Hand-over after the visit to a maker of small walking robots and desktop arms.

They need a micro serial bus servo for the joints, 3,000 a year. It is a premium product: accuracy and size come first, but the price still counts.

**Ratings at 6 V**
- 0.147 N m continuous (300 g on a 50 mm lever).
- 0.44 N m at stall, held for 2 s, with no more than 7.2 W into the motor.
- 666 degrees a second unloaded.
- Supply 4 to 7.4 V.

**Motion**
- Endless turning, with the output's true angle known at power-up in 4,096 steps.
- No more than 0.5 degrees of play at the output.

**What it fits**
- Two frame plates with openings of 12.2 x 23.2 mm, which the body passes through. The plates bear on the servo's outward mounting faces, 21.5 mm apart. M2 screws go into the servo on both faces, in two rows 16 mm apart, three to a row at 9 mm pitch, centred on the opening.
- The output axis is 5.8 mm from the opening's centre, towards one short end.
- A U-bracket is carried at both ends of that axis. Its ears are 33.2 mm apart inside, 6.15 mm above the upper mounting face and 5.55 mm below the lower. Each ear has a 7.2 mm centre hole and eight M2 screws on a 10 mm circle.
- Their other horns need the standard 25-tooth, 4.95 mm spline with an M2.3 screw.
- A three-pin plug of 1.25 mm pitch, 2 A, enters one long side between the plates. Ground is nearest the output end, then supply, then signal.

**Limits**
- 21 mm across the mounting edges.
- 28 g with everything that carries the bracket.
- Indoors and dry, -20 to 60 °C.

We are a small milling, turning and gear-cutting shop. Our finest gear hob is module 0.3, and we can't grind a bore under 3 mm.

The designer's answer:

Heights (z) count from the underside of the case; y runs from the body's centre towards the output.

**What the brief comes down to**

The frame openings fix the body at 12 x 23 mm, with 0.1 mm of air all round. Stall is the worst load: 0.44 N m at the output. On a 50 mm lever that is also 8.8 N across the axis. Speed and torque must come from a motor that fits a 12 mm body.

**Fitting a motor as wide as the body**

1. *Motor beside the output, upright.* I take a coreless motor 12 mm across and 15 mm long, rated 24,200 rpm and 3.7 mN m at 1.7 A. On the output axis its can would reach 5.8 + 6 = 11.8 mm from the centre, past the body's end at 11.5, and would hide the shaft's end from an angle sensor. So it stands at y = -5.15, 10.95 mm from the output.
2. *Windows in the long sides.* The 12.05 mm bore is wider than the case. Windows 3.6 mm wide remove the feather edge, and the wall starts at about 0.25 mm beside them. The can closes the windows.
3. *Limits of 1.7 A and 7.2 W.* 1.7² x 2.48 ohm = 7.2 W, the permitted figure. At that current a winding 50 K warmer would take 8.6 W. So the controller also works out the watts, from current, supply and duty, and lowers the current to hold 7.2 W. The controller cuts a stall after 2 s.

**205 to 1 between the walls**

4. *Ratio.* 24,200 / 205 = 118 rpm, or 708 degrees a second, which leaves 6% for gear drag. A 22,800 rpm winding would leave only 0.2%. The faster one has 6% fewer turns of thicker wire, and takes 1.7 A instead of 1.6 for the same torque and watts. Its figures are scaled from the slower winding, so a sample must confirm them.
5. *Spur gears, not planetary.* Planetary rings need internal teeth, which a hob can't cut.
6. *Five stages, not four.* At module 0.3 a 32-tooth wheel is already 9.96 mm across, so I stop there. Four equal stages need 3.8 to 1 each, so eight-tooth pinions even at the output. Their 1.89 mm root circle on a 1.5 mm pin leaves 0.19 mm of wall; ten teeth leave 0.49. The stages are 14/7, 31/8, 32/10, 31/12 and 32/10.
7. *Shared axes.* The first gear has its own 1 mm pin. The second and fourth share a 1.5 mm pin, and the third idles on the output shaft's stem. This folds five stages into 10.95 mm.
8. *Gear materials.* The two fast wheels are phosphor bronze and the slow ones case-hardened 16MnCr5. At stall the last mesh carries 440 / (4.8 x cos 25°) = 101 N, so the output gear is cut in the hardened shaft itself.
9. *Play.* Tooth backlash is 0.04 mm in the fast meshes, 0.02 in the third and 0.012 in the last two. Referred to the output, the teeth give about 0.25 degrees; the bores bring it to about 0.4. The three slow pairs are rolled against a master and matched.

**Holding and reading the output**

10. *Shaft.* One piece of stainless steel 420 has spline, gear, stem and tail. It runs in a 5 x 8 x 2 bearing under the boss and a 1.5 x 6 x 2.5 bearing in the gear deck. With the third gear's smaller forces left out, the mesh puts 101 x 2.35 / 8.25 = 29 N on the lower bearing and 72 N on the upper. The 2.19 mm stem then sees 29 x 4.75 / 1.03 = about 133 MPa at its root, before the notch. A notch factor of about 1.8 makes that 240 MPa, far below the yield of hardened 420, over 1,000 MPa.
11. *Angle.* A potentiometer has ends, and a sensor on the motor doesn't know the output's turn. A magnet on the shaft's tail, over a 12-bit sensor, gives both. The magnet's face is 2.6 mm above the board, which leaves room for the chip and an air gap.
12. *Bracket.* The drive disc sits on the spline. The rear disc idles on a 4.4 mm pivot that is part of the bottom case. Their plates' outer faces are 33.2 mm apart, and 7 mm hubs centre the ears.

**Three case sections**

13. *6061-T6, milled and black anodised.* At 3,000 a year there is no mould to repay, and walls go down to 0.25 mm beside the motor. The top section is the gear room. The middle one is gear deck, motor bore and board bay. The bottom one closes the boards in and has the pivot. With two sections, the deck would have to be a loose insert between motor and gears.
14. *Location.* A spigot and a lip on the middle case fit their recesses with 0.02 mm a side. Four M1.4 x 22 screws clamp all three, with 3.55 mm of thread engaged.
15. *Flanges.* They are 1.95 mm thick and 19 mm across, which leaves 0.5 mm outside the M2 threads.

**Boards and wires**

16. The motor leaves too little floor for one board, so two are stacked on a seven-pin header. The lower one has the socket, a 2 A fuse, reverse-polarity protection, the motor bridge and the regulator; the upper has sensor and controller. The stack is located by a ledge in the middle case. Two short wires go to the motor, and no cable crosses the joint.

**Making**

- *Case sections:* milled from two sides. All gear centres of a section are cut in one set-up.
- *Motor pinion:* 42CrMo4 bar, broached and hobbed. It slides on the motor's D-cut shaft and is bonded, so no press force reaches the motor's bearing.
- *Other pinions:* turned, reamed, hobbed and case-hardened. Their bores are lapped, as we can't grind them.
- *Wheels:* turned, broached and hobbed, then pressed on their pinions' shortened teeth.
- *Output shaft:* metal-moulded blank, then tapped, hobbed, hardened and ground.
- *Discs, bush and magnet carrier:* turned from 6061-T6, phosphor bronze and brass.
- *Boards and film:* FR4 with soldered parts; die-cut PET.
- *Bought:* motor, bearings, pins, magnet, socket, header and screws.

**Assembly and service**

1. Press the upper bearing and both pins into the upturned top case.
2. Put in the output shaft, then the fourth, third, second and first gears, greasing each mesh.
3. Fit the middle case with its bearing, and check that the train runs freely.
4. Bond in the motor with its pinion.
5. With the spline on an anvil, press on the magnet carrier.
6. Seat the boards with a dab of silicone, and solder the motor wires.
7. Fit the bottom case with its insulating film, then the four screws.
8. Fit the rear disc. Pack the drive disc loose, so that other horns can be used.

The rear disc comes off first, as it overlaps two of the case screws. Four screws then open the servo, and cutting the silicone and unsoldering two wires frees the boards. The bonded motor is not meant to be changed.

**Check against the brief**

| Target | Verdict |
|---|---|
| Frame openings, mounting faces and threads | Met: 12 x 23 mm body, faces 21.5 apart, six M2 threads on each in rows 16 apart at 9 pitch; the 13 mm rear disc must come off, by one screw, to pass the lower plate |
| Output axis, spline, plug | Met: 5.8 mm from the centre; 25 teeth on 4.95 mm, with M2.3; three pins at 1.25 mm, 2 A, ground nearest the output |
| U-bracket, 33.2 mm | Met in size; the rear disc floats 0.15 mm, and a one-piece bracket has to be sprung over the hubs, which stand 2 mm beyond the plates. The buyer must say whether theirs can be |
| 21 mm across | Met: 19 |
| 28 g | Met: summing the drawn pieces gives about 24.5 g, which leaves 3.5 g for chips, solder, wires and grease; the model's budget of 22.6 g is too low and must be corrected |
| 0.147 N m continuous | To be tested for heat; takes about a third of the motor's limit |
| 0.44 N m stall for 2 s | To be tested: the train must pass 0.44 / (0.0037 x 205) = 58%, and more when the watt limit lowers the current |
| 7.2 W | To be tested: 7.2 W at stall with the winding at 2.48 ohm. At 50 K warmer it has 2.96 ohm, and the watt limit lowers the current to 1.56 A: 1.56² x 2.96 = 7.2 W. This costs about 2% of the stall torque per 10 K |
| 666 degrees a second | To be tested: 24,200 / 205 gives 708 before gear drag, which may take 6%, or about 0.3 mN m at the motor |
| Endless, 4,096 steps, true angle | Endless turning met, with no stop and no cable across the joint; the angle reading is to be tested, air gap above all |
| 0.5 degrees of play | To be tested: about 0.4 by calculation |
| 4 to 7.4 V, 2 A plug | To be tested; the controller ends each pulse at 2 A |
| -20 to 60 °C | To be tested, grease above all |
| Cost | Not costed; to be worked out for 3,000 a year before release |

**Weak spots that stay open**

- Stall torque hangs on the grease. I estimate that the train passes 69% at a friction of 0.10 but only 54% at 0.17, which would miss the target. The grease must be chosen by stall tests on finished trains; if none passes enough with a warm winding, the buyer must choose between less torque and more watts.
- Tooth contact pressure in the last mesh is estimated at 1,840 MPa at stall. That is for short overloads only, and whether the hardened 420 bears it must still be worked out.
- The 3.4 A bridge is meant to bear 1.7 A for the 2 s of a stall, not for ever; its heating must be measured at 60 °C.
- The current and watt limits, the stall cut-off and the angle reading need firmware, which is still to be written.
- There is no holding brake and no seal. An arm can sink when the supply is cut, so I have to ask the buyer if it must hold.
- Bracket screws must not pass the disc plates: the drive disc is only 0.2 mm above the boss. In ears thinner than 2 mm, a 4 mm screw head fouls the hub. We need the ears' thickness to set the screws' length; thin ears take heads of 3 mm at most.

The model below names no grease yet. Its release waits for a proven one, for a sample of the motor and for the open points above; the watt limit is firmware and can follow, but must be in before the first delivery.

design.py (build123d, millimetres) builds the pieces and their assembly, and ends with product, the parts list, where each made piece names the folder of its shop programs. Its other words: bodies: what moves as one, the first standing still; joins: how the copies of a body hold; joints: a tree, each at 0 in the pose drawn; couples: gears, screws, belts and cables; cables: drawn only; order: each copy with the way it comes from, and how far; show: about six seconds of the product at work; stands: false if it is held, hung or bolted down; mounted: what a wall, door or bench holds; beside: lies by the product; yearly: how many are made in a year; spec: the ratings, loads, sizes and flows of such a product; drives: what moves each axis; tools: tool points with their payload; tolerances: datums, sizes and fits that matter, by piece. Part 1 of 2:

FILE: design.py
"""Micro serial bus servo with a flanged aluminium case: coreless motor, 205:1 spur train, magnetic angle sensor.

x runs across the width, y along the length toward the output, z up the output axis.
Heights count from the underside of the case.
"""
from collections import namedtuple
from math import acos, atan2, cos, degrees, hypot, pi, radians, sin, tan

from build123d import *


# ---- Case, outside
LENGTH, WIDTH, HEIGHT = 23, 12, 27.5
LOWER_SEAM, UPPER_SEAM = 8.5, 19.5
CORNER_R, EDGE_CHAMFER, SEAM_CHAMFER = 1, 0.5, 0.1
LEAD_IN, SMALL_LEAD_IN = 0.2, 0.1
FLANGE_SPAN, FLANGES_OUTSIDE, FLANGES_INSIDE = 19, 21.5, 17.6
FLANGE_T = (FLANGES_OUTSIDE - FLANGES_INSIDE) / 2
LOWER_FLANGE, UPPER_FLANGE = (HEIGHT - FLANGES_OUTSIDE) / 2, (HEIGHT + FLANGES_INSIDE) / 2
FLANGE_BEVEL, FLANGE_R = 22, 1.3
MOUNT_THREAD, MOUNT_LEAD, MOUNT_ROWS, MOUNT_PITCH = 2, 0.4, 16, 9
BOSS_D, BOSS_H, BOSS_CHAMFER, BOSS_HOLE = 9, 1, 0.3, 5.2
RELIEF_R, RELIEF_H = 1.3, 1.05
SILL = LOWER_FLANGE + FLANGE_T  # of the windows and the socket's opening
WINDOW_W, WINDOW_TOP, WINDOW_DEPTH, WINDOW_R = 3.6, 18.4, 1.8, 1.5
OPENING_W, OPENING_H, OPENING_Y = 5.9, 3.9, 3.85  # for the socket, on the +x side
SHOULDER_D, SHOULDER_H, PIVOT_D, PIVOT_H = 6.5, 0.55, 4.4, 4.75  # rear pivot

# ---- Screws: thread, pitch, length, head diameter, head height
Screw = namedtuple("Screw", "d pitch length head_d head_h")
CASE_SCREW = Screw(1.4, 0.3, 22, 2, 0.85)
HORN_SCREW = Screw(2.3, 0.4, 5, 4.5, 1.5)
REAR_SCREW = Screw(2.5, 0.45, 4, 6, 0.8)
SCREW_X, SCREW_Y, SCREW_HOLE = 4.9, 10.4, 1.5
CASE_TAP_DEPTH, HORN_TAP_DEPTH, REAR_TAP_DEPTH = 4.1, 4.7, 4.7
PILOT_RUN_OUT = 0.7  # drilled beyond each blind thread

# ---- Axes
OUTPUT, MOTOR = (0, 5.8), (0, -5.15)
MAIN_CENTRES, FIRST_CENTRES, SECOND_CENTRES = 6.3, 3.16, 5.75
MIDDLE_PIN = (0, OUTPUT[1] - MAIN_CENTRES)
MOTOR_TO_MIDDLE = MIDDLE_PIN[1] - MOTOR[1]
FIRST_PIN_ANGLE = acos((FIRST_CENTRES**2 + MOTOR_TO_MIDDLE**2 - SECOND_CENTRES**2) / (2 * FIRST_CENTRES * MOTOR_TO_MIDDLE))
FIRST_PIN = (FIRST_CENTRES * sin(FIRST_PIN_ANGLE), MOTOR[1] + FIRST_CENTRES * cos(FIRST_PIN_ANGLE))

# ---- Gear train: 14/7 x 31/8 x 32/10 x 31/12 x 32/10 = 205.0
Teeth = namedtuple("Teeth", "count shift addendum thinning")  # shift and addendum in modules
Radii = namedtuple("Radii", "root base start pitch tip")  # the involute begins at start
MODULE, PRESSURE_ANGLE = 0.3, radians(25)  # the finest hob, at the angle that suits few teeth
DEDENDUM, TIP_CLEARANCE, HOB_CORNER = 1.25, 0.25, 0.3  # in modules
# Teeth and bores together leave the output 0.4 degrees of play. The three slow pairs are rolled against a master, and matched.
THINNING, FAST_BACKLASH, MIDDLE_BACKLASH, SLOW_BACKLASH = 0.005, 0.04, 0.02, 0.012


def involute(angle):
    return tan(angle) - angle


def wheel_for(pinion, count, centres, backlash):
    """The wheel that meshes with a pinion at that centre distance; its tips clear the pinion's roots."""
    both = pinion.count + count
    working = acos(MODULE * both / 2 * cos(PRESSURE_ANGLE) / centres)
    shifts = both * (involute(working) - involute(PRESSURE_ANGLE)) / (2 * tan(PRESSURE_ANGLE))
    addendum = centres / MODULE - both / 2 - shifts + DEDENDUM - TIP_CLEARANCE
    return Teeth(count, shifts - pinion.shift, addendum, backlash - pinion.thinning)


MOTOR_PINION, PINION_1 = Teeth(7, 0.35, 0.88, THINNING), Teeth(8, 0.4, 0.88, THINNING)
PINION_2 = PINION_4 = Teeth(10, 0.4, 0.92, THINNING)
PINION_3 = Teeth(12, 0.4, 0.96, THINNING)
WHEEL_1 = wheel_for(MOTOR_PINION, 14, FIRST_CENTRES, FAST_BACKLASH)
WHEEL_2 = wheel_for(PINION_1, 31, SECOND_CENTRES, FAST_BACKLASH)
WHEEL_3 = wheel_for(PINION_2, 32, MAIN_CENTRES, MIDDLE_BACKLASH)
WHEEL_4 = wheel_for(PINION_3, 31, MAIN_CENTRES, SLOW_BACKLASH)
OUTPUT_GEAR = wheel_for(PINION_4, 32, MAIN_CENTRES, SLOW_BACKLASH)
MOTOR_PINION_H, OUTPUT_GEAR_T = 1.1, 2.3
FIRST_PIN_D, FIRST_PIN_L, PIN_D, MIDDLE_PIN_L, PIN_OVERSIZE = 1, 5, 1.5, 8, 0.005  # dowels to m6, pressed into the top case
RUNNING_PLAY, FAST_PLAY, END_FLOAT = 0.01, 0.02, 0.1
PRESS, TIGHT_PRESS, BOND_PLAY = 0.01, 0.02, 0.02
FIRST_TOP_HOLE, MIDDLE_TOP_HOLE = FIRST_PIN_D - PRESS, PIN_D - PRESS
FIRST_DECK_HOLE, MIDDLE_DECK_HOLE = FIRST_PIN_D + FAST_PLAY, PIN_D + RUNNING_PLAY

# A compound gear is a wheel pressed on the shortened teeth of its pinion, which ends in a plain hub below and above.
Gear = namedtuple("Gear", "wheel pinion bore hub_d hub_h wheel_t height")
GEAR_1 = Gear(WHEEL_1, PINION_1, FIRST_PIN_D + FAST_PLAY, 1.7, 0.15, 0.7, 2.25)
GEAR_2 = Gear(WHEEL_2, PINION_2, PIN_D + RUNNING_PLAY, 2.3, 0.15, 0.6, 1.9)
GEAR_3 = Gear(WHEEL_3, PINION_3, 2.2, 2.85, 1, 0.75, 3.4)
GEAR_4 = Gear(WHEEL_4, PINION_4, PIN_D + RUNNING_PLAY, 2.3, 0.15, 1.2, 4)
TOP_HUB_H, STUB_TOOTH_H = 0.1, 0.25

# ---- Bearings: bore, outside, width, outside of the inner ring
Bearing = namedtuple("Bearing", "bore outside width ring")
UPPER_BEARING, LOWER_BEARING = Bearing(5, 8, 2, 5.8), Bearing(1.5, 6, 2.5, 2.9)
BEARING_PLAY = 0.006
UPPER_SEAT_D, LOWER_SEAT_D = UPPER_BEARING.outside - PRESS, LOWER_BEARING.outside - PRESS

# ---- Levels in the gear room
SPIGOT_H = 0.5
DECK = UPPER_SEAM + SPIGOT_H
GEAR_1_Z, GEAR_2_Z, GEAR_3_Z = 18.85, DECK, DECK
GEAR_4_Z = GEAR_2_Z + GEAR_2.height
OUTPUT_Z = GEAR_3_Z + GEAR_3.height + END_FLOAT
LOW_CEILING = GEAR_1_Z + GEAR_1.height + END_FLOAT
HIGH_CEILING = GEAR_4_Z + GEAR_4.height + END_FLOAT
FIRST_HOLE_TOP, MIDDLE_HOLE_TOP = 23.1, 27.05
MIDDLE_HOLE_FLOOR = MIDDLE_HOLE_TOP - MIDDLE_PIN_L - 2 * END_FLOAT

# ---- Rooms: half width, reach along y, corner radius
Room = namedtuple("Room", "half_w reach r")
TOP_REGISTER = Room(5.35, 10.9, 4.5)  # takes the middle case's spigot
REGISTER = Room(5.35, 10.7, 4)  # takes the middle case's lip
BAY = Room(4.8, 10.15, 3.5)
PARTS_ROOM = Room(5.05, 10.4, 3.5)  # clears the parts and pads under the driver board
MAGNET_ROOM = Room(4.45, 9.8, 3.15)
REGISTER_PLAY, LIP_H = 0.02, 0.6
OUTPUT_ROOM_D, WHEEL_4_ROOM_D, WHEEL_1_ROOM_D = 10.16, 9.6, 4.8
LIGHTENING_L, LIGHTENING_W, LIGHTENING_Y, ROOF_T = 8.6, 3.8, -8.4, 0.8
MAGNET_CEILING, STEM_HOLE, NOSE_HOLE = 16.9, 5, 3.02
RING_RELIEF_D, RING_RELIEF_H = 6.6, 0.1  # the boss bears on the upper bearing's outer ring only
FLOOR_T, TERMINAL_ROOM_D = 1.2, 10.4

# ---- Motor, size 1215
MOTOR_D, CAN_L, MOTOR_FACE = 12, 13.6, 18
MOTOR_BORE = 12.05
CAP_D, CAP_H, NOSE_D, NOSE_H, MOTOR_SHAFT_D, MOTOR_SHAFT_L = 10, 1.4, 3, 0.5, 1, 1.8
MOTOR_FLAT_DEPTH = 0.1  # the shaft is D-cut over the length of its pinion
MOTOR_PINION_Z = MOTOR_SHAFT_L - MOTOR_PINION_H  # over the motor's face
TERMINAL_X, TERMINAL_Y, TERMINAL_H = (-1.7, -0.3), 3.4, 1.3

# ---- Output shaft; the spline is the 25T servo standard of 4.95
SPLINE_TEETH, SPLINE_D, SPLINE_ROOT_D, SPLINE_TOP = 25, 4.95, 4.4, 31.7
SPLINE_CHAMFER, HORN_COUNTERSINK = 0.25, 2.8
COLLAR_D, JOURNAL_D, TAIL_D = 5.7, UPPER_BEARING.bore, LOWER_BEARING.bore  # journal and tail are ground to h5, a push fit in the bearings
STEM_D, STEM_L, TAIL_L = GEAR_3.bore - RUNNING_PLAY, OUTPUT_Z - DECK, 4.6  # the stem's end is a shoulder on the lower bearing
STEM_FILLET, TAIL_FILLET = 0.2, 0.1
COLLAR_H = HIGH_CEILING - END_FLOAT - OUTPUT_Z
JOURNAL_H = HIGH_CEILING + UPPER_BEARING.width - OUTPUT_Z
SHAFT_H = SPLINE_TOP - OUTPUT_Z

# ---- Encoder
MAGNET_D, MAGNET_H, MAGNET_SEAT_D, MAGNET_SEAT_H = 4, 1.5, 4.05, 1.6
CARRIER_D, CARRIER_H, NECK_D, NECK_H = 5, 4, 2.7, 0.9
CARRIER_Z = DECK - LOWER_BEARING.width - CARRIER_H

# ---- Discs
DISC_D, DISC_T, DISC_HUB_D, DISC_H = 13, 1.95, 7, 3.95
DISC_CIRCLE, DISC_HOLES, DISC_SOCKET_H, DISC_HOLE = 10, 8, 3, 2.5
DISC_MOUTH_D = 5.2
CHIP_ROOM_D, CHIP_ROOM_H = 5.1, 0.6  # an undercut at the socket's floor, where the broach's chips come free
BUSH_SEAT_D, BUSH_BORE, BUSH_PRESS, BUSH_PROUD = 5.5, 4.5, 0.03, 0.05
BUSH_D, BUSH_L = BUSH_SEAT_D + BUSH_PRESS, DISC_H + 2 * BUSH_PROUD

# ---- Boards
BOARD_T, BOARD_PLAY, BOARD_TO_MOTOR = 0.8, 0.1, 0.25
STACK_PLAY = 0.25  # over and under the socket, and under the driver board: the boards hang from the middle case alone
DRIVER_Z = SILL + STACK_PLAY - BOARD_T
DRIVER_LEDGE = DRIVER_Z - STACK_PLAY
PARTS_ROOM_H = 1.4
PARTS_FLOOR = DRIVER_LEDGE - PARTS_ROOM_H
BOARD_SPACING, SPACING_PLAY = 5, 0.3
SENSOR_Z = DRIVER_Z + BOARD_T + BOARD_SPACING
SENSOR_LEDGE = SENSOR_Z + BOARD_T + 0.05
LINK_AT, LINK_PINS, LINK_PITCH = (-3.6, 4.4), 7, 1
SOCKET_W, SOCKET_L, SOCKET_H, SOCKET_PITCH = 5.5, 5.5, 3.4, 1.25  # takes the 1.25 mm PicoBlade plug
SOCKET_AT, SOCKET_MOUTH = (1.5, OPENING_Y), 4.45
PIN_HOLE, PIN_SQUARE, PIN_TAIL = 0.5, 0.3, 0.5
WIRE_D, WIRE_HOLE, WIRE_Y = 0.6, 0.65, 2
FILM_T, FILM_PLAY = 0.1, 0.2

STAND_OFF = PIVOT_H + REAR_SCREW.head_h  # from the lowest point to the underside of the case
CASE_SCREWS = [(sx * SCREW_X, sy * SCREW_Y) for sx, sy in ((1, 1), (-1, -1), (-1, 1), (1, -1))]
MOUNT_HOLES = [(side * MOUNT_ROWS / 2, side * k * MOUNT_PITCH) for side in (1, -1) for k in (-1, 0, 1)]
LINK_HOLES = [(LINK_AT[0], LINK_AT[1] + (k - (LINK_PINS - 1) / 2) * LINK_PITCH) for k in range(LINK_PINS)]
SOCKET_HOLES = [(SOCKET_AT[0], SOCKET_AT[1] + k * SOCKET_PITCH) for k in (1, 0, -1)]
WIRE_HOLES = [(x, WIRE_Y) for x in TERMINAL_X]
ON_BASE = (Align.CENTER, Align.CENTER, Align.MIN)
UNDER_BASE = (Align.CENTER, Align.CENTER, Align.MAX)


# ---------------------------------------------------------------- outlines

def level(z):
    return Plane.XY.offset(z)


def from_below(at, z):
    return Location((*at, z), (180, 0, 0))


def polar(r, angle):
    return r * cos(angle), r * sin(angle)


def body_outline():
    with BuildSketch() as outline:
        RectangleRounded(WIDTH, LENGTH, CORNER_R)
    return outline.sketch


def flange_outline():
    tip_y = LENGTH / 2 - (FLANGE_SPAN - WIDTH) / 2 * tan(radians(FLANGE_BEVEL))
    right = [(WIDTH / 2, -LENGTH / 2), (FLANGE_SPAN / 2, -tip_y), (FLANGE_SPAN / 2, tip_y), (WIDTH / 2, LENGTH / 2)]
    with BuildSketch() as outline:
        Polygon(*right, *[(-x, -y) for x, y in right], align=None)
        by_x = outline.vertices().group_by(Axis.X)
        fillet(by_x[0] + by_x[-1], FLANGE_R)
    return outline.sketch


def foot_outline():
    """The underside of the case, with a relief for each screw head."""
    with BuildSketch() as outline:
        Rectangle(WIDTH, LENGTH)
        with GridLocations(WIDTH, LENGTH, 2, 2):
            RectangleRounded(WIDTH - 2 * (SCREW_X - RELIEF_R), LENGTH - 2 * (SCREW_Y - RELIEF_R), RELIEF_R, mode=Mode.SUBTRACT)
        by_y = outline.vertices().group_by(Axis.Y)
        fillet(by_y[0] + by_y[-1], CORNER_R)
    return outline.sketch


def room_outline(room, play=0, front=None):
    """A room with round corners, drawn in by play; front cuts it off square at that y."""
    with BuildSketch() as outline:
        RectangleRounded(2 * (room.half_w - play), 2 * (room.reach - play), room.r - play)
        if front is not None:
            with Locations((0, front)):
                Rectangle(WIDTH, LENGTH, align=(Align.CENTER, Align.MAX), mode=Mode.SUBTRACT)
    return outline.sketch


def bay_outline(room, motor_d, play=0):
    """A room for the boards that opens into the motor's bore."""
    behind_motor = room_outline(room, play, MOTOR[1])
    with BuildSketch() as outline:
        add(behind_motor)
        with Locations(MOTOR):
            Circle(motor_d / 2 - play)
    return outline.sketch


def gear_room_outline():
    with BuildSketch() as outline:
        with Locations(OUTPUT):
            Circle(OUTPUT_ROOM_D / 2)
        with Locations(MIDDLE_PIN):
            Circle(WHEEL_4_ROOM_D / 2)
    return outline.sketch


def window_outline(side):
    with BuildSketch() as outline:
        with Locations((side * (WIDTH / 2 + WINDOW_DEPTH), MOTOR[1])):
            RectangleRounded(4 * WINDOW_DEPTH, WINDOW_W, WINDOW_R)
    return outline.sketch


def lightening_outline():
    with BuildSketch() as outline:
        with Locations((0, LIGHTENING_Y)):
            SlotOverall(LIGHTENING_L, LIGHTENING_W)
    return outline.sketch


def lip_outline():
    """The pad that the bay leaves as a lip: it runs round the output end and stops at the socket."""
    outside = room_outline(REGISTER, REGISTER_PLAY, 0)
    with BuildSketch() as outline:
        add(outside)
        with Locations((0, OPENING_Y + OPENING_W / 2)):
            Rectangle(WIDTH, LENGTH, align=(Align.MIN, Align.MAX), mode=Mode.SUBTRACT)
    return outline.sketch


def board_outline(room):
    inside = room_outline(room, BOARD_PLAY, 0)
    with BuildSketch() as outline:
        add(inside)
        with Locations(MOTOR):
            Circle(MOTOR_D / 2 + BOARD_TO_MOTOR, mode=Mode.SUBTRACT)
    return outline.sketch


def fillet_point(teeth, slope):
    """Radius and half tooth angle of the point that the hob's corner cuts where its normal has that slope."""
    pitch_r, corner = MODULE * teeth.count / 2, MODULE * HOB_CORNER
    depth = MODULE * (DEDENDUM - teeth.shift) - corner
    flat = MODULE * (pi / 4 - DEDENDUM * tan(PRESSURE_ANGLE)) + teeth.thinning / 2 - corner * (1 - sin(PRESSURE_ANGLE)) / cos(PRESSURE_ANGLE)
    along, out = depth / tan(slope) + corner * cos(slope), pitch_r - depth - corner * sin(slope)
    return hypot(along, out), pi / teeth.count - atan2(along, out) + (depth / tan(slope) - flat) / pitch_r


def tooth_radii(teeth):
    pitch = MODULE * teeth.count / 2
    base = pitch * cos(PRESSURE_ANGLE)
    start = max(base, fillet_point(teeth, PRESSURE_ANGLE)[0])
    return Radii(pitch + MODULE * (teeth.shift - DEDENDUM), base, start, pitch, pitch + MODULE * (teeth.shift + teeth.addendum))


def half_tooth(teeth, r):
    """Half the angle that a tooth takes at radius r."""
    at_pitch = (pi / 2 + 2 * teeth.shift * tan(PRESSURE_ANGLE) - teeth.thinning / MODULE) / teeth.count
    return at_pitch + involute(PRESSURE_ANGLE) - involute(acos(min(1, tooth_radii(teeth).base / r)))


def flank_points(teeth):
    """Radius and half tooth angle along a flank: the root's fillet, which runs into the involute."""
    *_, start, _, tip = tooth_radii(teeth)
    root_fillet = [fillet_point(teeth, radians(slope)) for slope in (90, 65, 45, 33)]
    return root_fillet + [(r, half_tooth(teeth, r)) for r in (start + (tip - start) * (k / 6) ** 1.5 for k in range(7))]


def gear_outline(teeth):
    """Hobbed teeth, the first one on +x."""
    flank, pitch = flank_points(teeth), 2 * pi / teeth.count
    (root, foot), (tip, land) = flank[0], flank[-1]
    with BuildSketch() as outline:
        with BuildLine():
            for middle in (k * pitch for k in range(teeth.count)):
                for side in (-1, 1):
                    Spline([polar(r, middle + side * half) for r, half in flank])
                ThreePointArc(polar(tip, middle - land), polar(tip, middle), polar(tip, middle + land))
                Line(polar(root, middle + foot), polar(root, middle + pitch - foot))
        make_face()
    return outline.sketch


def stub_radius(pinion):
    return tooth_radii(pinion).root + STUB_TOOTH_H


def stub_socket(pinion):
    """The toothed hole that drives a pinion's stub by its flanks, and is centred on its turned tips: points round each tooth."""
    grip = stub_radius(pinion) - TIGHT_PRESS / 2
    flank = [fillet_point(pinion, radians(45)), *((r, half_tooth(pinion, r)) for r in (tooth_radii(pinion).start, grip))]
    tooth = [(r, -half) for r, half in flank] + [(grip, 0)] + flank[::-1]
    return [[polar(r, 2 * pi * k / pinion.count + angle) for r, angle in tooth] for k in range(pinion.count)]


def d_bore_outline():
    """The motor pinion's bore: the motor's D-cut shaft, with room all round for the bond."""
    r = (MOTOR_SHAFT_D + BOND_PLAY) / 2
    with BuildSketch() as outline:
        Circle(r)
        with Locations((MOTOR_FLAT_DEPTH - r, 0)):
            Rectangle(r, 2 * r, align=(Align.MAX, Align.CENTER), mode=Mode.SUBTRACT)
    return outline.sketch


def spline_corners():
    """Corners of the output spline, which the drive disc's socket shares."""
    tooth = ((SPLINE_ROOT_D, -0.44), (SPLINE_D, -0.14), (SPLINE_D, 0.14), (SPLINE_ROOT_D, 0.44))
    return [polar(d / 2, 2 * pi * (k + part) / SPLINE_TEETH) for k in range(SPLINE_TEETH) for d, part in tooth]


# ---------------------------------------------------------------- case

def make_top_case():
    with BuildPart() as case:
        extrude(level(UPPER_SEAM) * body_outline(), HEIGHT - UPPER_SEAM)
        chamfer(case.edges().group_by(Axis.Z)[-1], EDGE_CHAMFER)
        extrude(level(UPPER_FLANGE) * flange_outline(), FLANGE_T)
        with Locations((*OUTPUT, HEIGHT)):
            Cylinder(BOSS_D / 2, BOSS_H, align=ON_BASE)
        chamfer(case.edges().group_by(Axis.Z)[-1], BOSS_CHAMFER)
        with Locations([(*at, UPPER_FLANGE) for at in MOUNT_HOLES]):
            Hole(MOUNT_THREAD / 2)
        # The gear room, whose two ceilings stop the gears on their pins, and a pocket over the motor
        rooms = ((room_outline(TOP_REGISTER), LOW_CEILING), (gear_room_outline(), HIGH_CEILING), (lightening_outline(), HEIGHT - ROOF_T))
        for outline, ceiling in rooms:
            extrude(level(UPPER_SEAM) * outline, ceiling - UPPER_SEAM, dir=(0, 0, 1), mode=Mode.SUBTRACT)
        with Locations((*FIRST_PIN, UPPER_SEAM)):
            Cylinder(WHEEL_1_ROOM_D / 2, SPIGOT_H, align=ON_BASE, mode=Mode.SUBTRACT)
        # Bearing seat and blind holes for the gear pins
        with Locations(from_below(OUTPUT, HIGH_CEILING)):
            CounterSinkHole(UPPER_SEAT_D / 2, UPPER_SEAT_D / 2 + SMALL_LEAD_IN, UPPER_BEARING.width, 90)
            Hole(RING_RELIEF_D / 2, UPPER_BEARING.width + RING_RELIEF_H)
            Hole(BOSS_HOLE / 2)
        with Locations(from_below(MIDDLE_PIN, HIGH_CEILING)):
            CounterSinkHole(MIDDLE_TOP_HOLE / 2, MIDDLE_TOP_HOLE / 2 + SMALL_LEAD_IN, MIDDLE_HOLE_TOP - HIGH_CEILING, 90)
        with Locations(from_below(FIRST_PIN, LOW_CEILING)):
            CounterSinkHole(FIRST_TOP_HOLE / 2, FIRST_TOP_HOLE / 2 + SMALL_LEAD_IN, FIRST_HOLE_TOP - LOW_CEILING, 90)
        # Threads for the case screws
        with Locations([(*at, UPPER_SEAM) for at in CASE_SCREWS]):
            Hole(CASE_SCREW.d / 2, CASE_TAP_DEPTH)
            Hole((CASE_SCREW.d - CASE_SCREW.pitch) / 2, CASE_TAP_DEPTH + PILOT_RUN_OUT)
    return case.part


def make_middle_case():
    with BuildPart() as case:
        extrude(level(LOWER_SEAM) * body_outline(), UPPER_SEAM - LOWER_SEAM)
        chamfer(case.edges().group_by(Axis.Z)[0] + case.edges().group_by(Axis.Z)[-1], SEAM_CHAMFER)
        # The spigot is the gear deck and locates the top case; the lip locates the bottom case
        extrude(level(UPPER_SEAM) * room_outline(TOP_REGISTER, REGISTER_PLAY), SPIGOT_H)
        chamfer(case.edges().group_by(Axis.Z)[-1], LEAD_IN)
        extrude(level(LOWER_SEAM) * lip_outline(), LIP_H, dir=(0, 0, -1))
        chamfer(case.edges().group_by(Axis.Z)[0], LEAD_IN)
        # Recess for the first wheel, board bay, magnet room, motor bore and the top of the socket's opening
        with Locations((*FIRST_PIN, GEAR_1_Z)):
            Cylinder(WHEEL_1_ROOM_D / 2, DECK - GEAR_1_Z, align=ON_BASE, mode=Mode.SUBTRACT)
        for room, ceiling in ((BAY, SENSOR_LEDGE), (MAGNET_ROOM, MAGNET_CEILING)):
            extrude(room_outline(room, front=MOTOR[1]), ceiling, dir=(0, 0, 1), mode=Mode.SUBTRACT)
        with Locations(MOTOR):
            Cylinder(MOTOR_BORE / 2, MOTOR_FACE, align=ON_BASE, mode=Mode.SUBTRACT)
            Hole(NOSE_HOLE / 2)
        with Locations((WIDTH / 2, OPENING_Y, SILL)):
            Box(WIDTH / 2, OPENING_W, OPENING_H, align=ON_BASE, mode=Mode.SUBTRACT)
        for side in (1, -1):
            extrude(window_outline(side), WINDOW_TOP, dir=(0, 0, 1), mode=Mode.SUBTRACT)
        # Bearing seat and holes for the gear pins
        with Locations((*OUTPUT, DECK)):
            CounterSinkHole(LOWER_SEAT_D / 2, LOWER_SEAT_D / 2 + LEAD_IN, LOWER_BEARING.width, 90)
            Hole(STEM_HOLE / 2)
        with Locations((*MIDDLE_PIN, DECK)):
            CounterSinkHole(MIDDLE_DECK_HOLE / 2, MIDDLE_DECK_HOLE / 2 + SMALL_LEAD_IN, DECK - MIDDLE_HOLE_FLOOR, 90)
        with Locations((*FIRST_PIN, GEAR_1_Z)):
            CounterSinkHole(FIRST_DECK_HOLE / 2, FIRST_DECK_HOLE / 2 + SMALL_LEAD_IN, GEAR_1_Z - MOTOR_FACE, 90)
        with Locations([(*at, DECK) for at in CASE_SCREWS]):
            Hole(SCREW_HOLE / 2)
    return case.part


def make_bottom_case():
    with BuildPart() as case:
        extrude(foot_outline(), RELIEF_H, dir=(0, 0, 1))
        chamfer(case.edges().group_by(Axis.Z)[0], EDGE_CHAMFER)
        extrude(level(RELIEF_H) * body_outline(), LOWER_SEAM - RELIEF_H)
        extrude(level(LOWER_FLANGE) * flange_outline(), FLANGE_T)
        # Pivot for the rear disc
        with Locations(OUTPUT):
            Cylinder(SHOULDER_D / 2, SHOULDER_H, align=UNDER_BASE)
            Cylinder(PIVOT_D / 2, PIVOT_H, align=UNDER_BASE)
        chamfer(case.edges().group_by(Axis.Z)[0], LEAD_IN)
        with Locations((*OUTPUT, -PIVOT_H)):
            Hole(REAR_SCREW.d / 2, REAR_TAP_DEPTH)
            Hole((REAR_SCREW.d - REAR_SCREW.pitch) / 2, REAR_TAP_DEPTH + PILOT_RUN_OUT)
        # The ledge under the register is a stop under the driver board
        for room, motor_d, floor in ((REGISTER, MOTOR_BORE, DRIVER_LEDGE), (PARTS_ROOM, TERMINAL_ROOM_D, PARTS_FLOOR), (BAY, TERMINAL_ROOM_D, FLOOR_T)):
            extrude(level(floor) * bay_outline(room, motor_d), LOWER_SEAM - floor, dir=(0, 0, 1), mode=Mode.SUBTRACT)
        with Locations((*MOTOR, SILL)):
            Box(FLANGE_SPAN, WINDOW_W, WINDOW_TOP - SILL, align=ON_BASE, mode=Mode.SUBTRACT)
        with Locations((WIDTH / 2, OPENING_Y, SILL)):
            Box(WIDTH / 2, OPENING_W, OPENING_H, align=ON_BASE, mode=Mode.SUBTRACT)
        with Locations(MOUNT_HOLES):
            Hole(MOUNT_THREAD / 2)
        with Locations(CASE_SCREWS):
            Hole(SCREW_HOLE / 2)
    return case.part


def make_film():
    """Self-adhesive insulation under the driver board and the motor's terminals"""
    with BuildPart() as film:
        extrude(bay_outline(BAY, TERMINAL_ROOM_D, FILM_PLAY), FILM_T, dir=(0, 0, 1))
    return film.part


# ---------------------------------------------------------------- gears

def make_motor_pinion():
    """Slides on the motor's D-cut shaft down to the end of the flat, which drives it, and is bonded there"""
    with BuildPart() as pinion:
        extrude(gear_outline(MOTOR_PINION), MOTOR_PINION_H, dir=(0, 0, 1))
        extrude(d_bore_outline(), MOTOR_PINION_H, dir=(0, 0, 1), mode=Mode.SUBTRACT)
    return pinion.part


def pinion_of(gear, fillet_room=SMALL_LEAD_IN):
    """The lead-in at the top of the bore goes on first, over the end of its pin."""
    with BuildPart() as pinion:
        extrude(level(gear.hub_h) * gear_outline(gear.pinion), gear.height - gear.hub_h - TOP_HUB_H, dir=(0, 0, 1))
        with BuildSketch(level(gear.hub_h)):
            Circle(2 * stub_radius(gear.pinion))
            Circle(stub_radius(gear.pinion), mode=Mode.SUBTRACT)
        extrude(amount=gear.wheel_t, mode=Mode.SUBTRACT)
        Cylinder(gear.hub_d / 2, gear.height, align=ON_BASE)
        with Locations((0, 0, gear.height)):
            CounterSinkHole(gear.bore / 2, gear.bore / 2 + fillet_room, gear.height, 90)
    return pinion.part


def wheel_of(gear):
    with BuildPart() as wheel:
        extrude(gear_outline(gear.wheel), gear.wheel_t, dir=(0, 0, 1))
        with BuildSketch():
            with BuildLine():
                gaps = stub_socket(gear.pinion)
                for gap, following in zip(gaps, gaps[1:] + gaps[:1]):
                    Polyline(gap[:3])
                    ThreePointArc(gap[2:5])
                    Polyline(*gap[4:], following[0])
            make_face()
        extrude(amount=gear.wheel_t, mode=Mode.SUBTRACT)
    return wheel.part


def make_first_pinion():
    return pinion_of(GEAR_1)


def make_first_wheel():
    return wheel_of(GEAR_1)


def make_second_pinion():
    return pinion_of(GEAR_2)


def make_second_wheel():
    return wheel_of(GEAR_2)


def make_third_pinion():
    """Idles on the output stem, free of the output's thrust; its long hub stands on the lower bearing's inner ring."""
    return pinion_of(GEAR_3, STEM_FILLET)


def make_third_wheel():
    return wheel_of(GEAR_3)


def make_fourth_pinion():
    return pinion_of(GEAR_4)


def make_fourth_wheel():
    return wheel_of(GEAR_4)


def stem_outline():
    """Half the section of stem and tail, with a fillet at the root of each."""
    stem_r, tail_r, end = STEM_D / 2, TAIL_D / 2, -STEM_L - TAIL_L
    with BuildSketch(Plane.XZ) as outline:
        with BuildLine():
            Polyline((stem_r + STEM_FILLET, 0), (0, 0), (0, end), (tail_r - LEAD_IN, end), (tail_r, end + LEAD_IN), (tail_r, -STEM_L - TAIL_FILLET))
            RadiusArc((tail_r, -STEM_L - TAIL_FILLET), (tail_r + TAIL_FILLET, -STEM_L), TAIL_FILLET)
            Polyline((tail_r + TAIL_FILLET, -STEM_L), (stem_r, -STEM_L), (stem_r, -STEM_FILLET))
            RadiusArc((stem_r, -STEM_FILLET), (stem_r + STEM_FILLET, 0), STEM_FILLET)
        make_face()
    return outline.sketch


def make_output_shaft():
    with BuildPart() as shaft:
        with BuildSketch(level(JOURNAL_H)):
            Polygon(*spline_corners(), align=None)
        extrude(amount=SHAFT_H - JOURNAL_H)
        with BuildSketch(Plane.XZ):
            Polygon((SPLINE_D / 2 - SPLINE_CHAMFER, SHAFT_H), (SPLINE_D / 2 + SPLINE_CHAMFER, SHAFT_H - 2 * SPLINE_CHAMFER),
                    (SPLINE_D / 2 + SPLINE_CHAMFER, SHAFT_H), align=None)
        revolve(axis=Axis.Z, mode=Mode.SUBTRACT)
        # Journal, the collar under the bearing's inner ring, and the output gear
        Cylinder(JOURNAL_D / 2, JOURNAL_H, align=ON_BASE)
        Cylinder(COLLAR_D / 2, COLLAR_H, align=ON_BASE)
        extrude(gear_outline(OUTPUT_GEAR), OUTPUT_GEAR_T, dir=(0, 0, 1))
        with Locations((0, 0, SHAFT_H)):
            CounterSinkHole(HORN_SCREW.d / 2, HORN_COUNTERSINK / 2, HORN_TAP_DEPTH, 90)
            Hole((HORN_SCREW.d - HORN_SCREW.pitch) / 2, HORN_TAP_DEPTH + PILOT_RUN_OUT)
        # The stem carries the third gear, and its tail the lower bearing and the magnet
        revolve(stem_outline(), Axis.Z)
    return shaft.part


def make_magnet_carrier():
    """Pressed on the tail, with the spline on an anvil, until its neck holds the lower bearing's inner ring against the stem"""
    with BuildPart() as carrier:
        Cylinder(CARRIER_D / 2, CARRIER_H - NECK_H, align=ON_BASE)
        chamfer(carrier.edges().group_by(Axis.Z)[0], SMALL_LEAD_IN)
        Cylinder(NECK_D / 2, CARRIER_H, align=ON_BASE)
        Hole(MAGNET_SEAT_D / 2, MAGNET_SEAT_H)
        with Locations((0, 0, CARRIER_H)):
            CounterSinkHole((TAIL_D - TIGHT_PRESS) / 2, TAIL_D / 2 + SMALL_LEAD_IN, CARRIER_H, 90)
    return carrier.part


# ---------------------------------------------------------------- discs

def disc_blank():
    with BuildPart() as disc:
        Cylinder(DISC_D / 2, DISC_T, align=ON_BASE)
        Cylinder(DISC_HUB_D / 2, DISC_H, align=ON_BASE)
        chamfer(disc.edges().group_by(Axis.Z)[-1], LEAD_IN)
        with PolarLocations(DISC_CIRCLE / 2, DISC_HOLES):
            Hole(MOUNT_THREAD / 2)
    return disc.part


def make_drive_disc():
    """Packed loose with the servo. The socket has the spline's own size and no play, and the screw draws it on"""
    with BuildPart() as disc:
        add(disc_blank())
        with BuildSketch():
            Polygon(*spline_corners(), align=None)
        extrude(amount=DISC_SOCKET_H, mode=Mode.SUBTRACT)
        with Locations((0, 0, DISC_SOCKET_H)):
            Cylinder(CHIP_ROOM_D / 2, CHIP_ROOM_H, align=UNDER_BASE, mode=Mode.SUBTRACT)
        with Locations(from_below((0, 0), 0)):
            CounterSinkHole(DISC_HOLE / 2, DISC_MOUTH_D / 2, DISC_H, 90)
    return disc.part


def make_rear_disc():
    """Idles on the pivot, and carries the far side of a U-bracket"""
    with BuildPart() as disc:
        add(disc_blank())
        Hole(BUSH_SEAT_D / 2)
    return disc.part


def make_rear_bush():
    """Runs on the pivot, and stands proud of the disc to take the thrust at both ends"""
    with BuildPart() as bush:
        Cylinder(BUSH_D / 2, BUSH_L, align=ON_BASE)
        chamfer(bush.edges().group_by(Axis.Z)[-1], LEAD_IN)
        Hole(BUSH_BORE / 2)
    return bush.part


# ---------------------------------------------------------------- boards

def make_driver_board():
    """Socket, fuse, motor bridge, shunt, regulator and supply divider"""
    with BuildPart() as board:
        extrude(board_outline(REGISTER), BOARD_T, dir=(0, 0, 1))
        with Locations(LINK_HOLES + SOCKET_HOLES):
            Hole(PIN_HOLE / 2)
        with Locations(WIRE_HOLES):
            Hole(WIRE_HOLE / 2)
    return board.part


def make_sensor_board():
    """Angle sensor on top, under the magnet; controller below, whose firmware is no part of this design"""
    with BuildPart() as board:
        extrude(board_outline(BAY), BOARD_T, dir=(0, 0, 1))
        with Locations(LINK_HOLES):
            Hole(PIN_HOLE / 2)
    return board.part


# ---------------------------------------------------------------- bought parts

def make_motor():
    """Can, fixed core magnet and brush cap, from the front face down."""
    wall, core_d, core_l, edge_r = 0.6, 8.6, 9.6, 0.4
    with BuildPart() as motor:
        Cylinder(MOTOR_D / 2, CAN_L, align=UNDER_BASE)
        fillet(motor.edges().group_by(Axis.Z)[-1], edge_r)
        Cylinder(NOSE_D / 2, NOSE_H, align=ON_BASE)
        Cylinder(CAP_D / 2, CAN_L + CAP_H, align=UNDER_BASE)
        with Locations((0, 0, -wall)):
            Cylinder(MOTOR_D / 2 - wall, CAN_L - 2 * wall, align=UNDER_BASE, mode=Mode.SUBTRACT)
            Cylinder(core_d / 2, core_l, align=UNDER_BASE)
        Hole((MOTOR_SHAFT_D + FAST_PLAY) / 2, CAN_L)
        with Locations([(x, TERMINAL_Y, -CAN_L - CAP_H) for x in TERMINAL_X]):
            Box(0.8, 0.2, TERMINAL_H, align=UNDER_BASE)
    return motor.part


def make_motor_rotor():
    """Shaft, commutator and the self-supporting coil."""
    coil_d, coil_t, coil_l, coil_z, commutator_d, commutator_l, lead_in = 10.3, 0.6, 10.2, -11.4, 2.4, 1.4, 0.15
    with BuildPart() as rotor:
        with Locations((0, 0, coil_z)):
            Cylinder(coil_d / 2, coil_l, align=ON_BASE)
            Cylinder(commutator_d / 2, commutator_l, align=UNDER_BASE)
        with Locations((0, 0, coil_z + coil_t)):
            Cylinder(coil_d / 2 - coil_t, coil_l, align=ON_BASE, mode=Mode.SUBTRACT)
        with Locations((0, 0, MOTOR_SHAFT_L)):
            Cylinder(MOTOR_SHAFT_D / 2, MOTOR_SHAFT_L + CAN_L - END_FLOAT, align=UNDER_BASE)
        chamfer(rotor.edges().group_by(Axis.Z)[-1], lead_in)
        with Locations((MOTOR_FLAT_DEPTH - MOTOR_SHAFT_D / 2, 0, MOTOR_PINION_Z)):
            Box(MOTOR_SHAFT_D, MOTOR_SHAFT_D, MOTOR_PINION_H, align=(Align.MAX, Align.CENTER, Align.MIN), mode=Mode.SUBTRACT)
    return rotor.part


def make_inner_ring(bearing):
    with BuildPart() as ring:
        Cylinder(bearing.ring / 2, bearing.width, align=ON_BASE)
        Hole(bearing.bore / 2)
        chamfer(ring.edges().filter_by(GeomType.CIRCLE).sort_by(SortBy.RADIUS)[:2], SMALL_LEAD_IN)
    return ring.part


def make_outer_ring(bearing):
    race, recess = 0.35, 0.1
    with BuildPart() as ring:
        Cylinder(bearing.outside / 2, bearing.width, align=ON_BASE)
        chamfer(ring.edges().filter_by(GeomType.CIRCLE), 0.08)
        with Locations((0, 0, 0), (0, 0, bearing.width)):
            Hole(bearing.outside / 2 - race, recess)
        Hole((bearing.ring + BEARING_PLAY) / 2)
    return ring.part


def make_pin(d, length):
    with BuildPart() as pin:
        Cylinder(d / 2, length, align=ON_BASE)
        chamfer(pin.edges().filter_by(GeomType.CIRCLE), d / 10)
    return pin.part


def make_magnet():
    with BuildPart() as magnet:
        Cylinder(MAGNET_D / 2, MAGNET_H, align=ON_BASE)
        chamfer(magnet.edges().filter_by(GeomType.CIRCLE), 0.15)
    return magnet.part


def make_screw(screw):
    """A cross-recessed screw; the head stands on z = 0."""
    with BuildPart() as part:
        Cylinder(screw.head_d / 2, screw.head_h, align=ON_BASE)
        fillet(part.edges().group_by(Axis.Z)[-1], 0.6 * screw.head_h)
        Cylinder(screw.d / 2, screw.length, align=UNDER_BASE)
        chamfer(part.edges().group_by(Axis.Z)[0], screw.pitch / 2)
        with BuildSketch(level(screw.head_h)):
            for turn in (0, 90):
                Rectangle(0.6 * screw.head_d, 0.2 * screw.d, rotation=turn)
        extrude(amount=-0.7 * screw.head_h, mode=Mode.SUBTRACT)
    return part.part


def make_socket():
    """Right-angle socket, mouth toward +x, origin on the board at the middle pin."""
    wall, depth, pin_z, pin_l = 0.4, 3.9, 2.25, 2.4
    pins = [k * SOCKET_PITCH for k in (-1, 0, 1)]
    with BuildPart() as socket:
        with Locations((SOCKET_MOUTH, 0, 0)):
            Box(SOCKET_L, SOCKET_W, SOCKET_H, align=(Align.MAX, Align.CENTER, Align.MIN))
        with Locations((SOCKET_MOUTH, 0, 2 * wall)):
            Box(depth, SOCKET_W - 2 * wall, SOCKET_H - 3 * wall, align=(Align.MAX, Align.CENTER, Align.MIN), mode=Mode.SUBTRACT)
        with Locations([(SOCKET_MOUTH - depth, y, pin_z) for y in pins]):
            Box(pin_l, PIN_SQUARE, PIN_SQUARE, align=(Align.MIN, Align.CENTER, Align.CENTER))
        with Locations([(0, y, 0) for y in pins]):
            Box(PIN_SQUARE, PIN_SQUARE, BOARD_T + PIN_TAIL, align=UNDER_BASE)
    return socket.part


def make_link():
    """Stacking header. The upper board slides on the pins, and is soldered in a jig that sets the height between the boards' top faces."""
    insulator_w, insulator_h = 1.2, 1
    with BuildPart() as link:
        with Locations((0, 0, 0), (0, 0, BOARD_SPACING - SPACING_PLAY - insulator_h)):
            Box(insulator_w, LINK_PINS * LINK_PITCH, insulator_h, align=ON_BASE)
        with Locations((0, 0, BOARD_SPACING / 2)):
            with GridLocations(0, LINK_PITCH, 1, LINK_PINS):
                Box(PIN_SQUARE, PIN_SQUARE, BOARD_SPACING + 2 * (BOARD_T + PIN_TAIL))
    return link.part


# ---------------------------------------------------------------- assembly

def place(at=(0, 0), z=0, turn=0, flip=False):
    return Location((*at, z + STAND_OFF), (180 * flip, 0, turn))


def point(at, z):
    return [*at, z + STAND_OFF]


def meshing_turn(wheel, wheel_at, wheel_turn, pinion, pinion_at):
    """The angle at which a pinion's teeth stand in the gaps of a wheel."""
    toward = degrees(atan2(pinion_at[1] - wheel_at[1], pinion_at[0] - wheel_at[0]))
    return toward + 180 + (180 - (wheel_turn - toward) * wheel.count) / pinion.count

TURN_4 = meshing_turn(OUTPUT_GEAR, OUTPUT, 0, PINION_4, MIDDLE_PIN)
TURN_3 = meshing_turn(WHEEL_4, MIDDLE_PIN, TURN_4, PINION_3, OUTPUT)
TURN_2 = meshing_turn(WHEEL_3, OUTPUT, TURN_3, PINION_2, MIDDLE_PIN)
TURN_1 = meshing_turn(WHEEL_2, MIDDLE_PIN, TURN_2, PINION_1, FIRST_PIN)
MOTOR_TURN = meshing_turn(WHEEL_1, FIRST_PIN, TURN_1, MOTOR_PINION, MOTOR)
LOOSE_DISC_AT, LOOSE_SCREW_AT = (0, 21), (0, 31)

if __name__ == "__main__":
    case_screw = make_screw(CASE_SCREW)
    assembly = Compound(children=[
        place() * make_middle_case(),  # Middle case-1
        place() * make_top_case(),  # Top case-1
        place() * make_bottom_case(),  # Bottom case-1
        *[place(at, RELIEF_H, flip=True) * case_screw for at in CASE_SCREWS],  # Case screw
        place(MOTOR, MOTOR_FACE) * make_motor(),  # Motor-1
        place(MOTOR, MOTOR_FACE, MOTOR_TURN) * make_motor_rotor(),  # Motor rotor-1
        place(MOTOR, MOTOR_FACE + MOTOR_PINION_Z, MOTOR_TURN) * make_motor_pinion(),  # Motor pinion-1
        place(FIRST_PIN, FIRST_HOLE_TOP - FIRST_PIN_L) * make_pin(FIRST_PIN_D + PIN_OVERSIZE, FIRST_PIN_L),  # First gear pin-1
        place(FIRST_PIN, GEAR_1_Z, TURN_1) * make_first_pinion(),  # First pinion-1
        place(FIRST_PIN, GEAR_1_Z + GEAR_1.hub_h, TURN_1) * make_first_wheel(),  # First wheel-1
        place(MIDDLE_PIN, MIDDLE_HOLE_TOP - MIDDLE_PIN_L) * make_pin(PIN_D + PIN_OVERSIZE, MIDDLE_PIN_L),  # Middle gear pin-1
        place(MIDDLE_PIN, GEAR_2_Z, TURN_2) * make_second_pinion(),  # Second pinion-1
        place(MIDDLE_PIN, GEAR_2_Z + GEAR_2.hub_h, TURN_2) * make_second_wheel(),  # Second wheel-1
        place(OUTPUT, GEAR_3_Z, TURN_3) * make_third_pinion(),  # Third pinion-1
        place(OUTPUT, GEAR_3_Z + GEAR_3.hub_h, TURN_3) * make_third_wheel(),  # Third wheel-1
        place(MIDDLE_PIN, GEAR_4_Z, TURN_4) * make_fourth_pinion(),  # Fourth pinion-1
        place(MIDDLE_PIN, GEAR_4_Z + GEAR_4.hub_h, TURN_4) * make_fourth_wheel(),  # Fourth wheel-1
        place(OUTPUT, OUTPUT_Z) * make_output_shaft(),  # Output shaft-1
        place(OUTPUT, HIGH_CEILING) * make_outer_ring(UPPER_BEARING),  # Upper bearing outer ring-1
        place(OUTPUT, HIGH_CEILING) * make_inner_ring(UPPER_BEARING),  # Upper bearing inner ring-1
        place(OUTPUT, DECK - LOWER_BEARING.width) * make_outer_ring(LOWER_BEARING),  # Lower bearing outer ring-1
        place(OUTPUT, DECK - LOWER_BEARING.width) * make_inner_ring(LOWER_BEARING),  # Lower bearing inner ring-1
        place(OUTPUT, CARRIER_Z) * make_magnet_carrier(),  # Magnet carrier-1
        place(OUTPUT, CARRIER_Z + MAGNET_SEAT_H - MAGNET_H) * make_magnet(),  # Encoder magnet-1
        place(z=SENSOR_Z) * make_sensor_board(),  # Sensor board-1
        place(z=DRIVER_Z) * make_driver_board(),  # Driver board-1
        place(LINK_AT, DRIVER_Z + BOARD_T) * make_link(),  # Board header-1
        place(SOCKET_AT, DRIVER_Z + BOARD_T) * make_socket(),  # Bus socket-1
        place(z=FLOOR_T) * make_film(),  # Insulating film-1
        place(OUTPUT, -SHOULDER_H - BUSH_PROUD, flip=True) * make_rear_disc(),  # Rear disc-1
        place(OUTPUT, -SHOULDER_H, flip=True) * make_rear_bush(),  # Rear disc bush-1
        place(OUTPUT, -PIVOT_H, flip=True) * make_screw(REAR_SCREW),  # Rear disc screw-1
        Location(LOOSE_DISC_AT) * make_drive_disc(),  # Drive disc-1
        Location((*LOOSE_SCREW_AT, HORN_SCREW.head_h), (180, 0, 0)) * make_screw(HORN_SCREW),  # Drive disc screw-1
    ])

UP, DOWN = [0, 0, 1], [0, 0, -1]
ALUMINIUM = {"material": "aluminium 6061-T6", "finish": "#121826 anodised"}
GEAR_STEEL = {"material": "case-hardening steel 16MnCr5", "finish": "steel"}
PINION_STEEL = {"material": "alloy steel 42CrMo4", "finish": "steel"}
GEAR_BRONZE = {"material": "phosphor bronze", "finish": "bronze"}
MOTOR_NAME = "coreless brushed DC motor 1215 with D-cut shaft, 6 V, 2.48 ohm, 24200 rpm, 3.7 mN m at 1.7 A"
UPPER_BEARING_NAME, LOWER_BEARING_NAME = "open ball bearing MR85 5x8x2", "open ball bearing 601X 1.5x6x2.5"
RATED_NM, STALL_NM, TOP_SPEED = 0.147, 0.44, 666
GEARS = {"First": GEAR_1, "Second": GEAR_2, "Third": GEAR_3, "Fourth": GEAR_4}
HARD_WHEELED = (GEAR_3, GEAR_4)  # a hardened wheel bears no more than the drawn press, so its pinion's stub is ground
UPPER_SEAT_BAND, LOWER_SEAT_BAND = [-0.009, 0.006], [-0.008, 0.006]  # about N7 on the bearings' 8 and 6
ON_SEAM, BY_FIRST_PIN, BY_MIDDLE_PIN = (LEAD_IN - WIDTH / 2, 0), (FIRST_PIN[0], FIRST_PIN[1] + FIRST_PIN_D), (-PIN_D, MIDDLE_PIN[1])


def thread(d, pitch, at, z0, z1, male=False):
    return {"male": male, "d": d, "pitch": pitch, "from": [*at, z0], "to": [*at, z1]}


def bought_screw(screw, kind):
    return {"bought": f"M{screw.d}x{screw.length} {kind}", "material": "steel", "finish": "nickel",
            "threads": [thread(screw.d, screw.pitch, (0, 0), 0, -screw.length, male=True)]}


def bought_steel(name, grams):
    return {"bought": name, "material": "steel", "finish": "steel", "grams": grams}


def hinge(name, at, z, **more):
    return {"name": name, "type": "hinge", "on": "case", "moves": name, "at": point(at, z), "axis": UP, **more}


def mesh(follows, drive, pinion, wheel, between):
    return {"follows": follows, "drive": drive, "ratio": -wheel.count / pinion.count, "between": between}


def put(copies, way=None, travel=12):
    return {"put": copies, "from": way, "travel": travel} if way else {"put": copies}


def compound_gear(name):
    """The wheel is pressed up to the pinion's full teeth, and the bore is lapped through to size before the gear goes in."""
    group = f"{name.lower()} gear"
    return [{"group": group, "steps": [put([f"{name} pinion-1"]), put([f"{name} wheel-1"], DOWN)]}, put([f"@{group}"], DOWN)]


def limits(datums, *features):
    return {"general": "ISO 2768-fH", "datums": datums, "features": list(features)}


def fit(at, z, size, position=None):
    return {"at": [*at, z], "size": size, **({"position": position} if position else {})}


def face(at, z, place=0.02):
    return {"at": [*at, z], "place": place}


def on_output(r):
    return -r, OUTPUT[1]


def walls(room, z, play=0):
    """A side and the output end of a register."""
    return [face((play - room.half_w, OUTPUT[1] / 2), z, 0.01), face((0, room.reach - play), z, 0.01)]


def tips(teeth, z):
    """Run-out of the teeth, given on their tip circle; the two fast pairs bear more."""
    fast = teeth in (MOTOR_PINION, WHEEL_1, PINION_1, WHEEL_2)
    return fit((tooth_radii(teeth).tip, 0), z, "h9", 0.02 if fast else 0.01)


def pinion_limits(gear):
    end = (gear.hub_d / 2 - 0.05, 0)
    bore = fit((0, 0), gear.height / 2, "H9" if gear is GEAR_1 else "H5")
    stub = fit((stub_radius(gear.pinion), 0), gear.hub_h + gear.wheel_t / 2, "h5" if gear in HARD_WHEELED else [0, 0.02], 0.01)
    return limits([bore["at"], [*end, 0]], bore, stub, tips(gear.pinion, gear.height - 0.5), face(end, gear.height))


def wheel_limits(gear):
    web = ((stub_radius(gear.pinion) + tooth_radii(gear.wheel).root) / 2, 0)
    grip = [stub_radius(gear.pinion) - TIGHT_PRESS / 2, 0, gear.wheel_t / 2]
    return limits([[*web, 0], grip], {"at": grip, "size": "H7", "position": 0.01}, tips(gear.wheel, gear.wheel_t / 2), face(web, gear.wheel_t))


def motor_wire(x, finish):
    terminal = point((x, MOTOR[1] + TERMINAL_Y), MOTOR_FACE - CAN_L - CAP_H - TERMINAL_H + WIRE_D / 2)
    return {"d": WIRE_D, "finish": finish, "through": [["case", terminal, [0, 1, 0]], ["case", point((x, WIRE_Y), DRIVER_Z), UP]]}


product = {
    "name": "Micro serial bus servo",
    "yearly": 3000,
    "pieces": {
        "Top case": {"folder": "top_case", **ALUMINIUM,
                     "threads": [thread(CASE_SCREW.d, CASE_SCREW.pitch, at, UPPER_SEAM, UPPER_SEAM + CASE_TAP_DEPTH) for at in CASE_SCREWS]},
        "Middle case": {"folder": "middle_case", **ALUMINIUM},
        "Bottom case": {"folder": "bottom_case", **ALUMINIUM,
                        "threads": [thread(REAR_SCREW.d, REAR_SCREW.pitch, OUTPUT, -PIVOT_H, REAR_TAP_DEPTH - PIVOT_H)]},
        "Motor pinion": {"folder": "motor_pinion", **PINION_STEEL},
        "First pinion": {"folder": "first_pinion", **GEAR_STEEL},
        "First wheel": {"folder": "first_wheel", **GEAR_BRONZE},
        "Second pinion": {"folder": "second_pinion", **GEAR_STEEL},
        "Second wheel": {"folder": "second_wheel", **GEAR_BRONZE},
        "Third pinion": {"folder": "third_pinion", **GEAR_STEEL},
        "Third wheel": {"folder": "third_wheel", **GEAR_STEEL},
        "Fourth pinion": {"folder": "fourth_pinion", **GEAR_STEEL},
        "Fourth wheel": {"folder": "fourth_wheel", **GEAR_STEEL},
        "Output shaft": {"folder": "output_shaft", "material": "stainless steel 420", "finish": "stainless steel"},
        "Magnet carrier": {"folder": "magnet_carrier", "material": "brass C360", "finish": "brass"},
        "Drive disc": {"folder": "drive_disc", **ALUMINIUM},
        "Rear disc": {"folder": "rear_disc", **ALUMINIUM},
        "Rear disc bush": {"folder": "rear_bush", "material": "phosphor bronze", "finish": "bronze"},
        "Insulating film": {"folder": "film", "material": "PET", "finish": "#c8861e plastic"},
        "Driver board": {"folder": "driver_board", "material": "FR4", "finish": "green"},
        "Sensor board": {"folder": "sensor_board", "material": "FR4", "finish": "green"},
        "Motor": bought_steel(MOTOR_NAME, 5.8),
        "Motor rotor": {"bought": MOTOR_NAME, "material": "copper", "finish": "copper", "grams": 0.9},
        "Upper bearing outer ring": bought_steel(UPPER_BEARING_NAME, 0.17),
        "Upper bearing inner ring": bought_steel(UPPER_BEARING_NAME, 0.08),
        "Lower bearing outer ring": bought_steel(LOWER_BEARING_NAME, 0.22),
        "Lower bearing inner ring": bought_steel(LOWER_BEARING_NAME, 0.09),
        "First gear pin": bought_steel(f"hardened dowel pin ISO 8734 {FIRST_PIN_D}x{FIRST_PIN_L}", 0.03),
        "Middle gear pin": bought_steel(f"hardened dowel pin ISO 8734 {PIN_D}x{MIDDLE_PIN_L}", 0.11),
        "Encoder magnet": {"bought": "diametral neodymium disc magnet 4x1.5", "material": "steel", "finish": "nickel", "grams": 0.14},
        "Bus socket": {"bought": "right-angle wafer socket Molex 53048-0310, 3 pins at 1.25 mm, 2 A with AWG 26", "material": "PA6", "finish": "#efe9d8 plastic", "grams": 0.1},
        "Board header": {"bought": f"stacking pin header, {LINK_PINS} pins at 1 mm", "material": "brass", "finish": "black plastic", "grams": 0.07},  # its insulators are nylon
        "Case screw": bought_screw(CASE_SCREW, "cross pan head screw with thread lock"),
        "Rear disc screw": bought_screw(REAR_SCREW, "cross wafer head screw with thread lock"),
        "Drive disc screw": bought_screw(HORN_SCREW, "cross pan head screw"),
    },
    "bodies": {
        "case": ["Middle case-1"],
        "output": ["Output shaft-1", "Magnet carrier-1", "Encoder magnet-1", "Upper bearing inner ring-1", "Lower bearing inner ring-1"],
        "fourth gear": ["Fourth pinion-1", "Fourth wheel-1"],
        "third gear": ["Third pinion-1", "Third wheel-1"],
        "second gear": ["Second pinion-1", "Second wheel-1"],
        "first gear": ["First pinion-1", "First wheel-1"],
        "rotor": ["Motor rotor-1", "Motor pinion-1"],
        "rear disc": ["Rear disc-1", "Rear disc bush-1"],
    },
    "joins": [
        ["Motor-1", "Middle case-1", "glue"],
        ["Motor pinion-1", "Motor rotor-1", "glue"],  # oil-proof retaining compound, put in the bore and cured shaft down, away from the motor's bearing
        ["First wheel-1", "First pinion-1", "press"],
        ["Second wheel-1", "Second pinion-1", "press"],
        ["Third wheel-1", "Third pinion-1", "press"],
        ["Fourth wheel-1", "Fourth pinion-1", "press"],
        ["First gear pin-1", "Top case-1", "press"],
        ["Middle gear pin-1", "Top case-1", "press"],
        ["Upper bearing outer ring-1", "Top case-1", "press"],
        ["Lower bearing outer ring-1", "Middle case-1", "press"],
        ["Magnet carrier-1", "Output shaft-1", "press"],
        ["Rear disc bush-1", "Rear disc-1", "press"],
        ["Encoder magnet-1", "Magnet carrier-1", "glue"],
        ["Bus socket-1", "Driver board-1", "solder"],
        ["Board header-1", "Driver board-1", "solder"],
        ["Board header-1", "Sensor board-1", "solder"],
        ["Sensor board-1", "Middle case-1", "glue"],  # a dab of silicone, which is cut to change the boards
        ["Insulating film-1", "Bottom case-1", "glue"],
    ],
    "joints": [
        hinge("output", OUTPUT, HIGH_CEILING),  # 4096 counts a turn, and no stop
        hinge("fourth gear", MIDDLE_PIN, GEAR_4_Z + GEAR_4.height / 2),
        hinge("third gear", OUTPUT, GEAR_3_Z + GEAR_3.height / 2),
        hinge("second gear", MIDDLE_PIN, GEAR_2_Z + GEAR_2.height / 2),
        hinge("first gear", FIRST_PIN, GEAR_1_Z + GEAR_1.height / 2),
        hinge("rotor", MOTOR, MOTOR_FACE),
        hinge("rear disc", OUTPUT, -PIVOT_H / 2, holds_by="load"),  # it idles, and the bracket on the two discs turns it
    ],
    "couples": [
        mesh("fourth gear", "output", PINION_4, OUTPUT_GEAR, ["Fourth pinion-1", "Output shaft-1"]),
        mesh("third gear", "fourth gear", PINION_3, WHEEL_4, ["Third pinion-1", "Fourth wheel-1"]),
        mesh("second gear", "third gear", PINION_2, WHEEL_3, ["Second pinion-1", "Third wheel-1"]),
        mesh("first gear", "second gear", PINION_1, WHEEL_2, ["First pinion-1", "Second wheel-1"]),
        mesh("rotor", "first gear", MOTOR_PINION, WHEEL_1, ["Motor pinion-1", "First wheel-1"]),
    ],
    "drives": [{"joint": "output", "by": ["Motor-1", "Motor rotor-1"], "rated": RATED_NM, "peak": STALL_NM, "speed": TOP_SPEED, "brake": False}],
    "tools": [{"on": "Output shaft-1", "at": point(OUTPUT, SPLINE_TOP), "payload_kg": 0.3}],
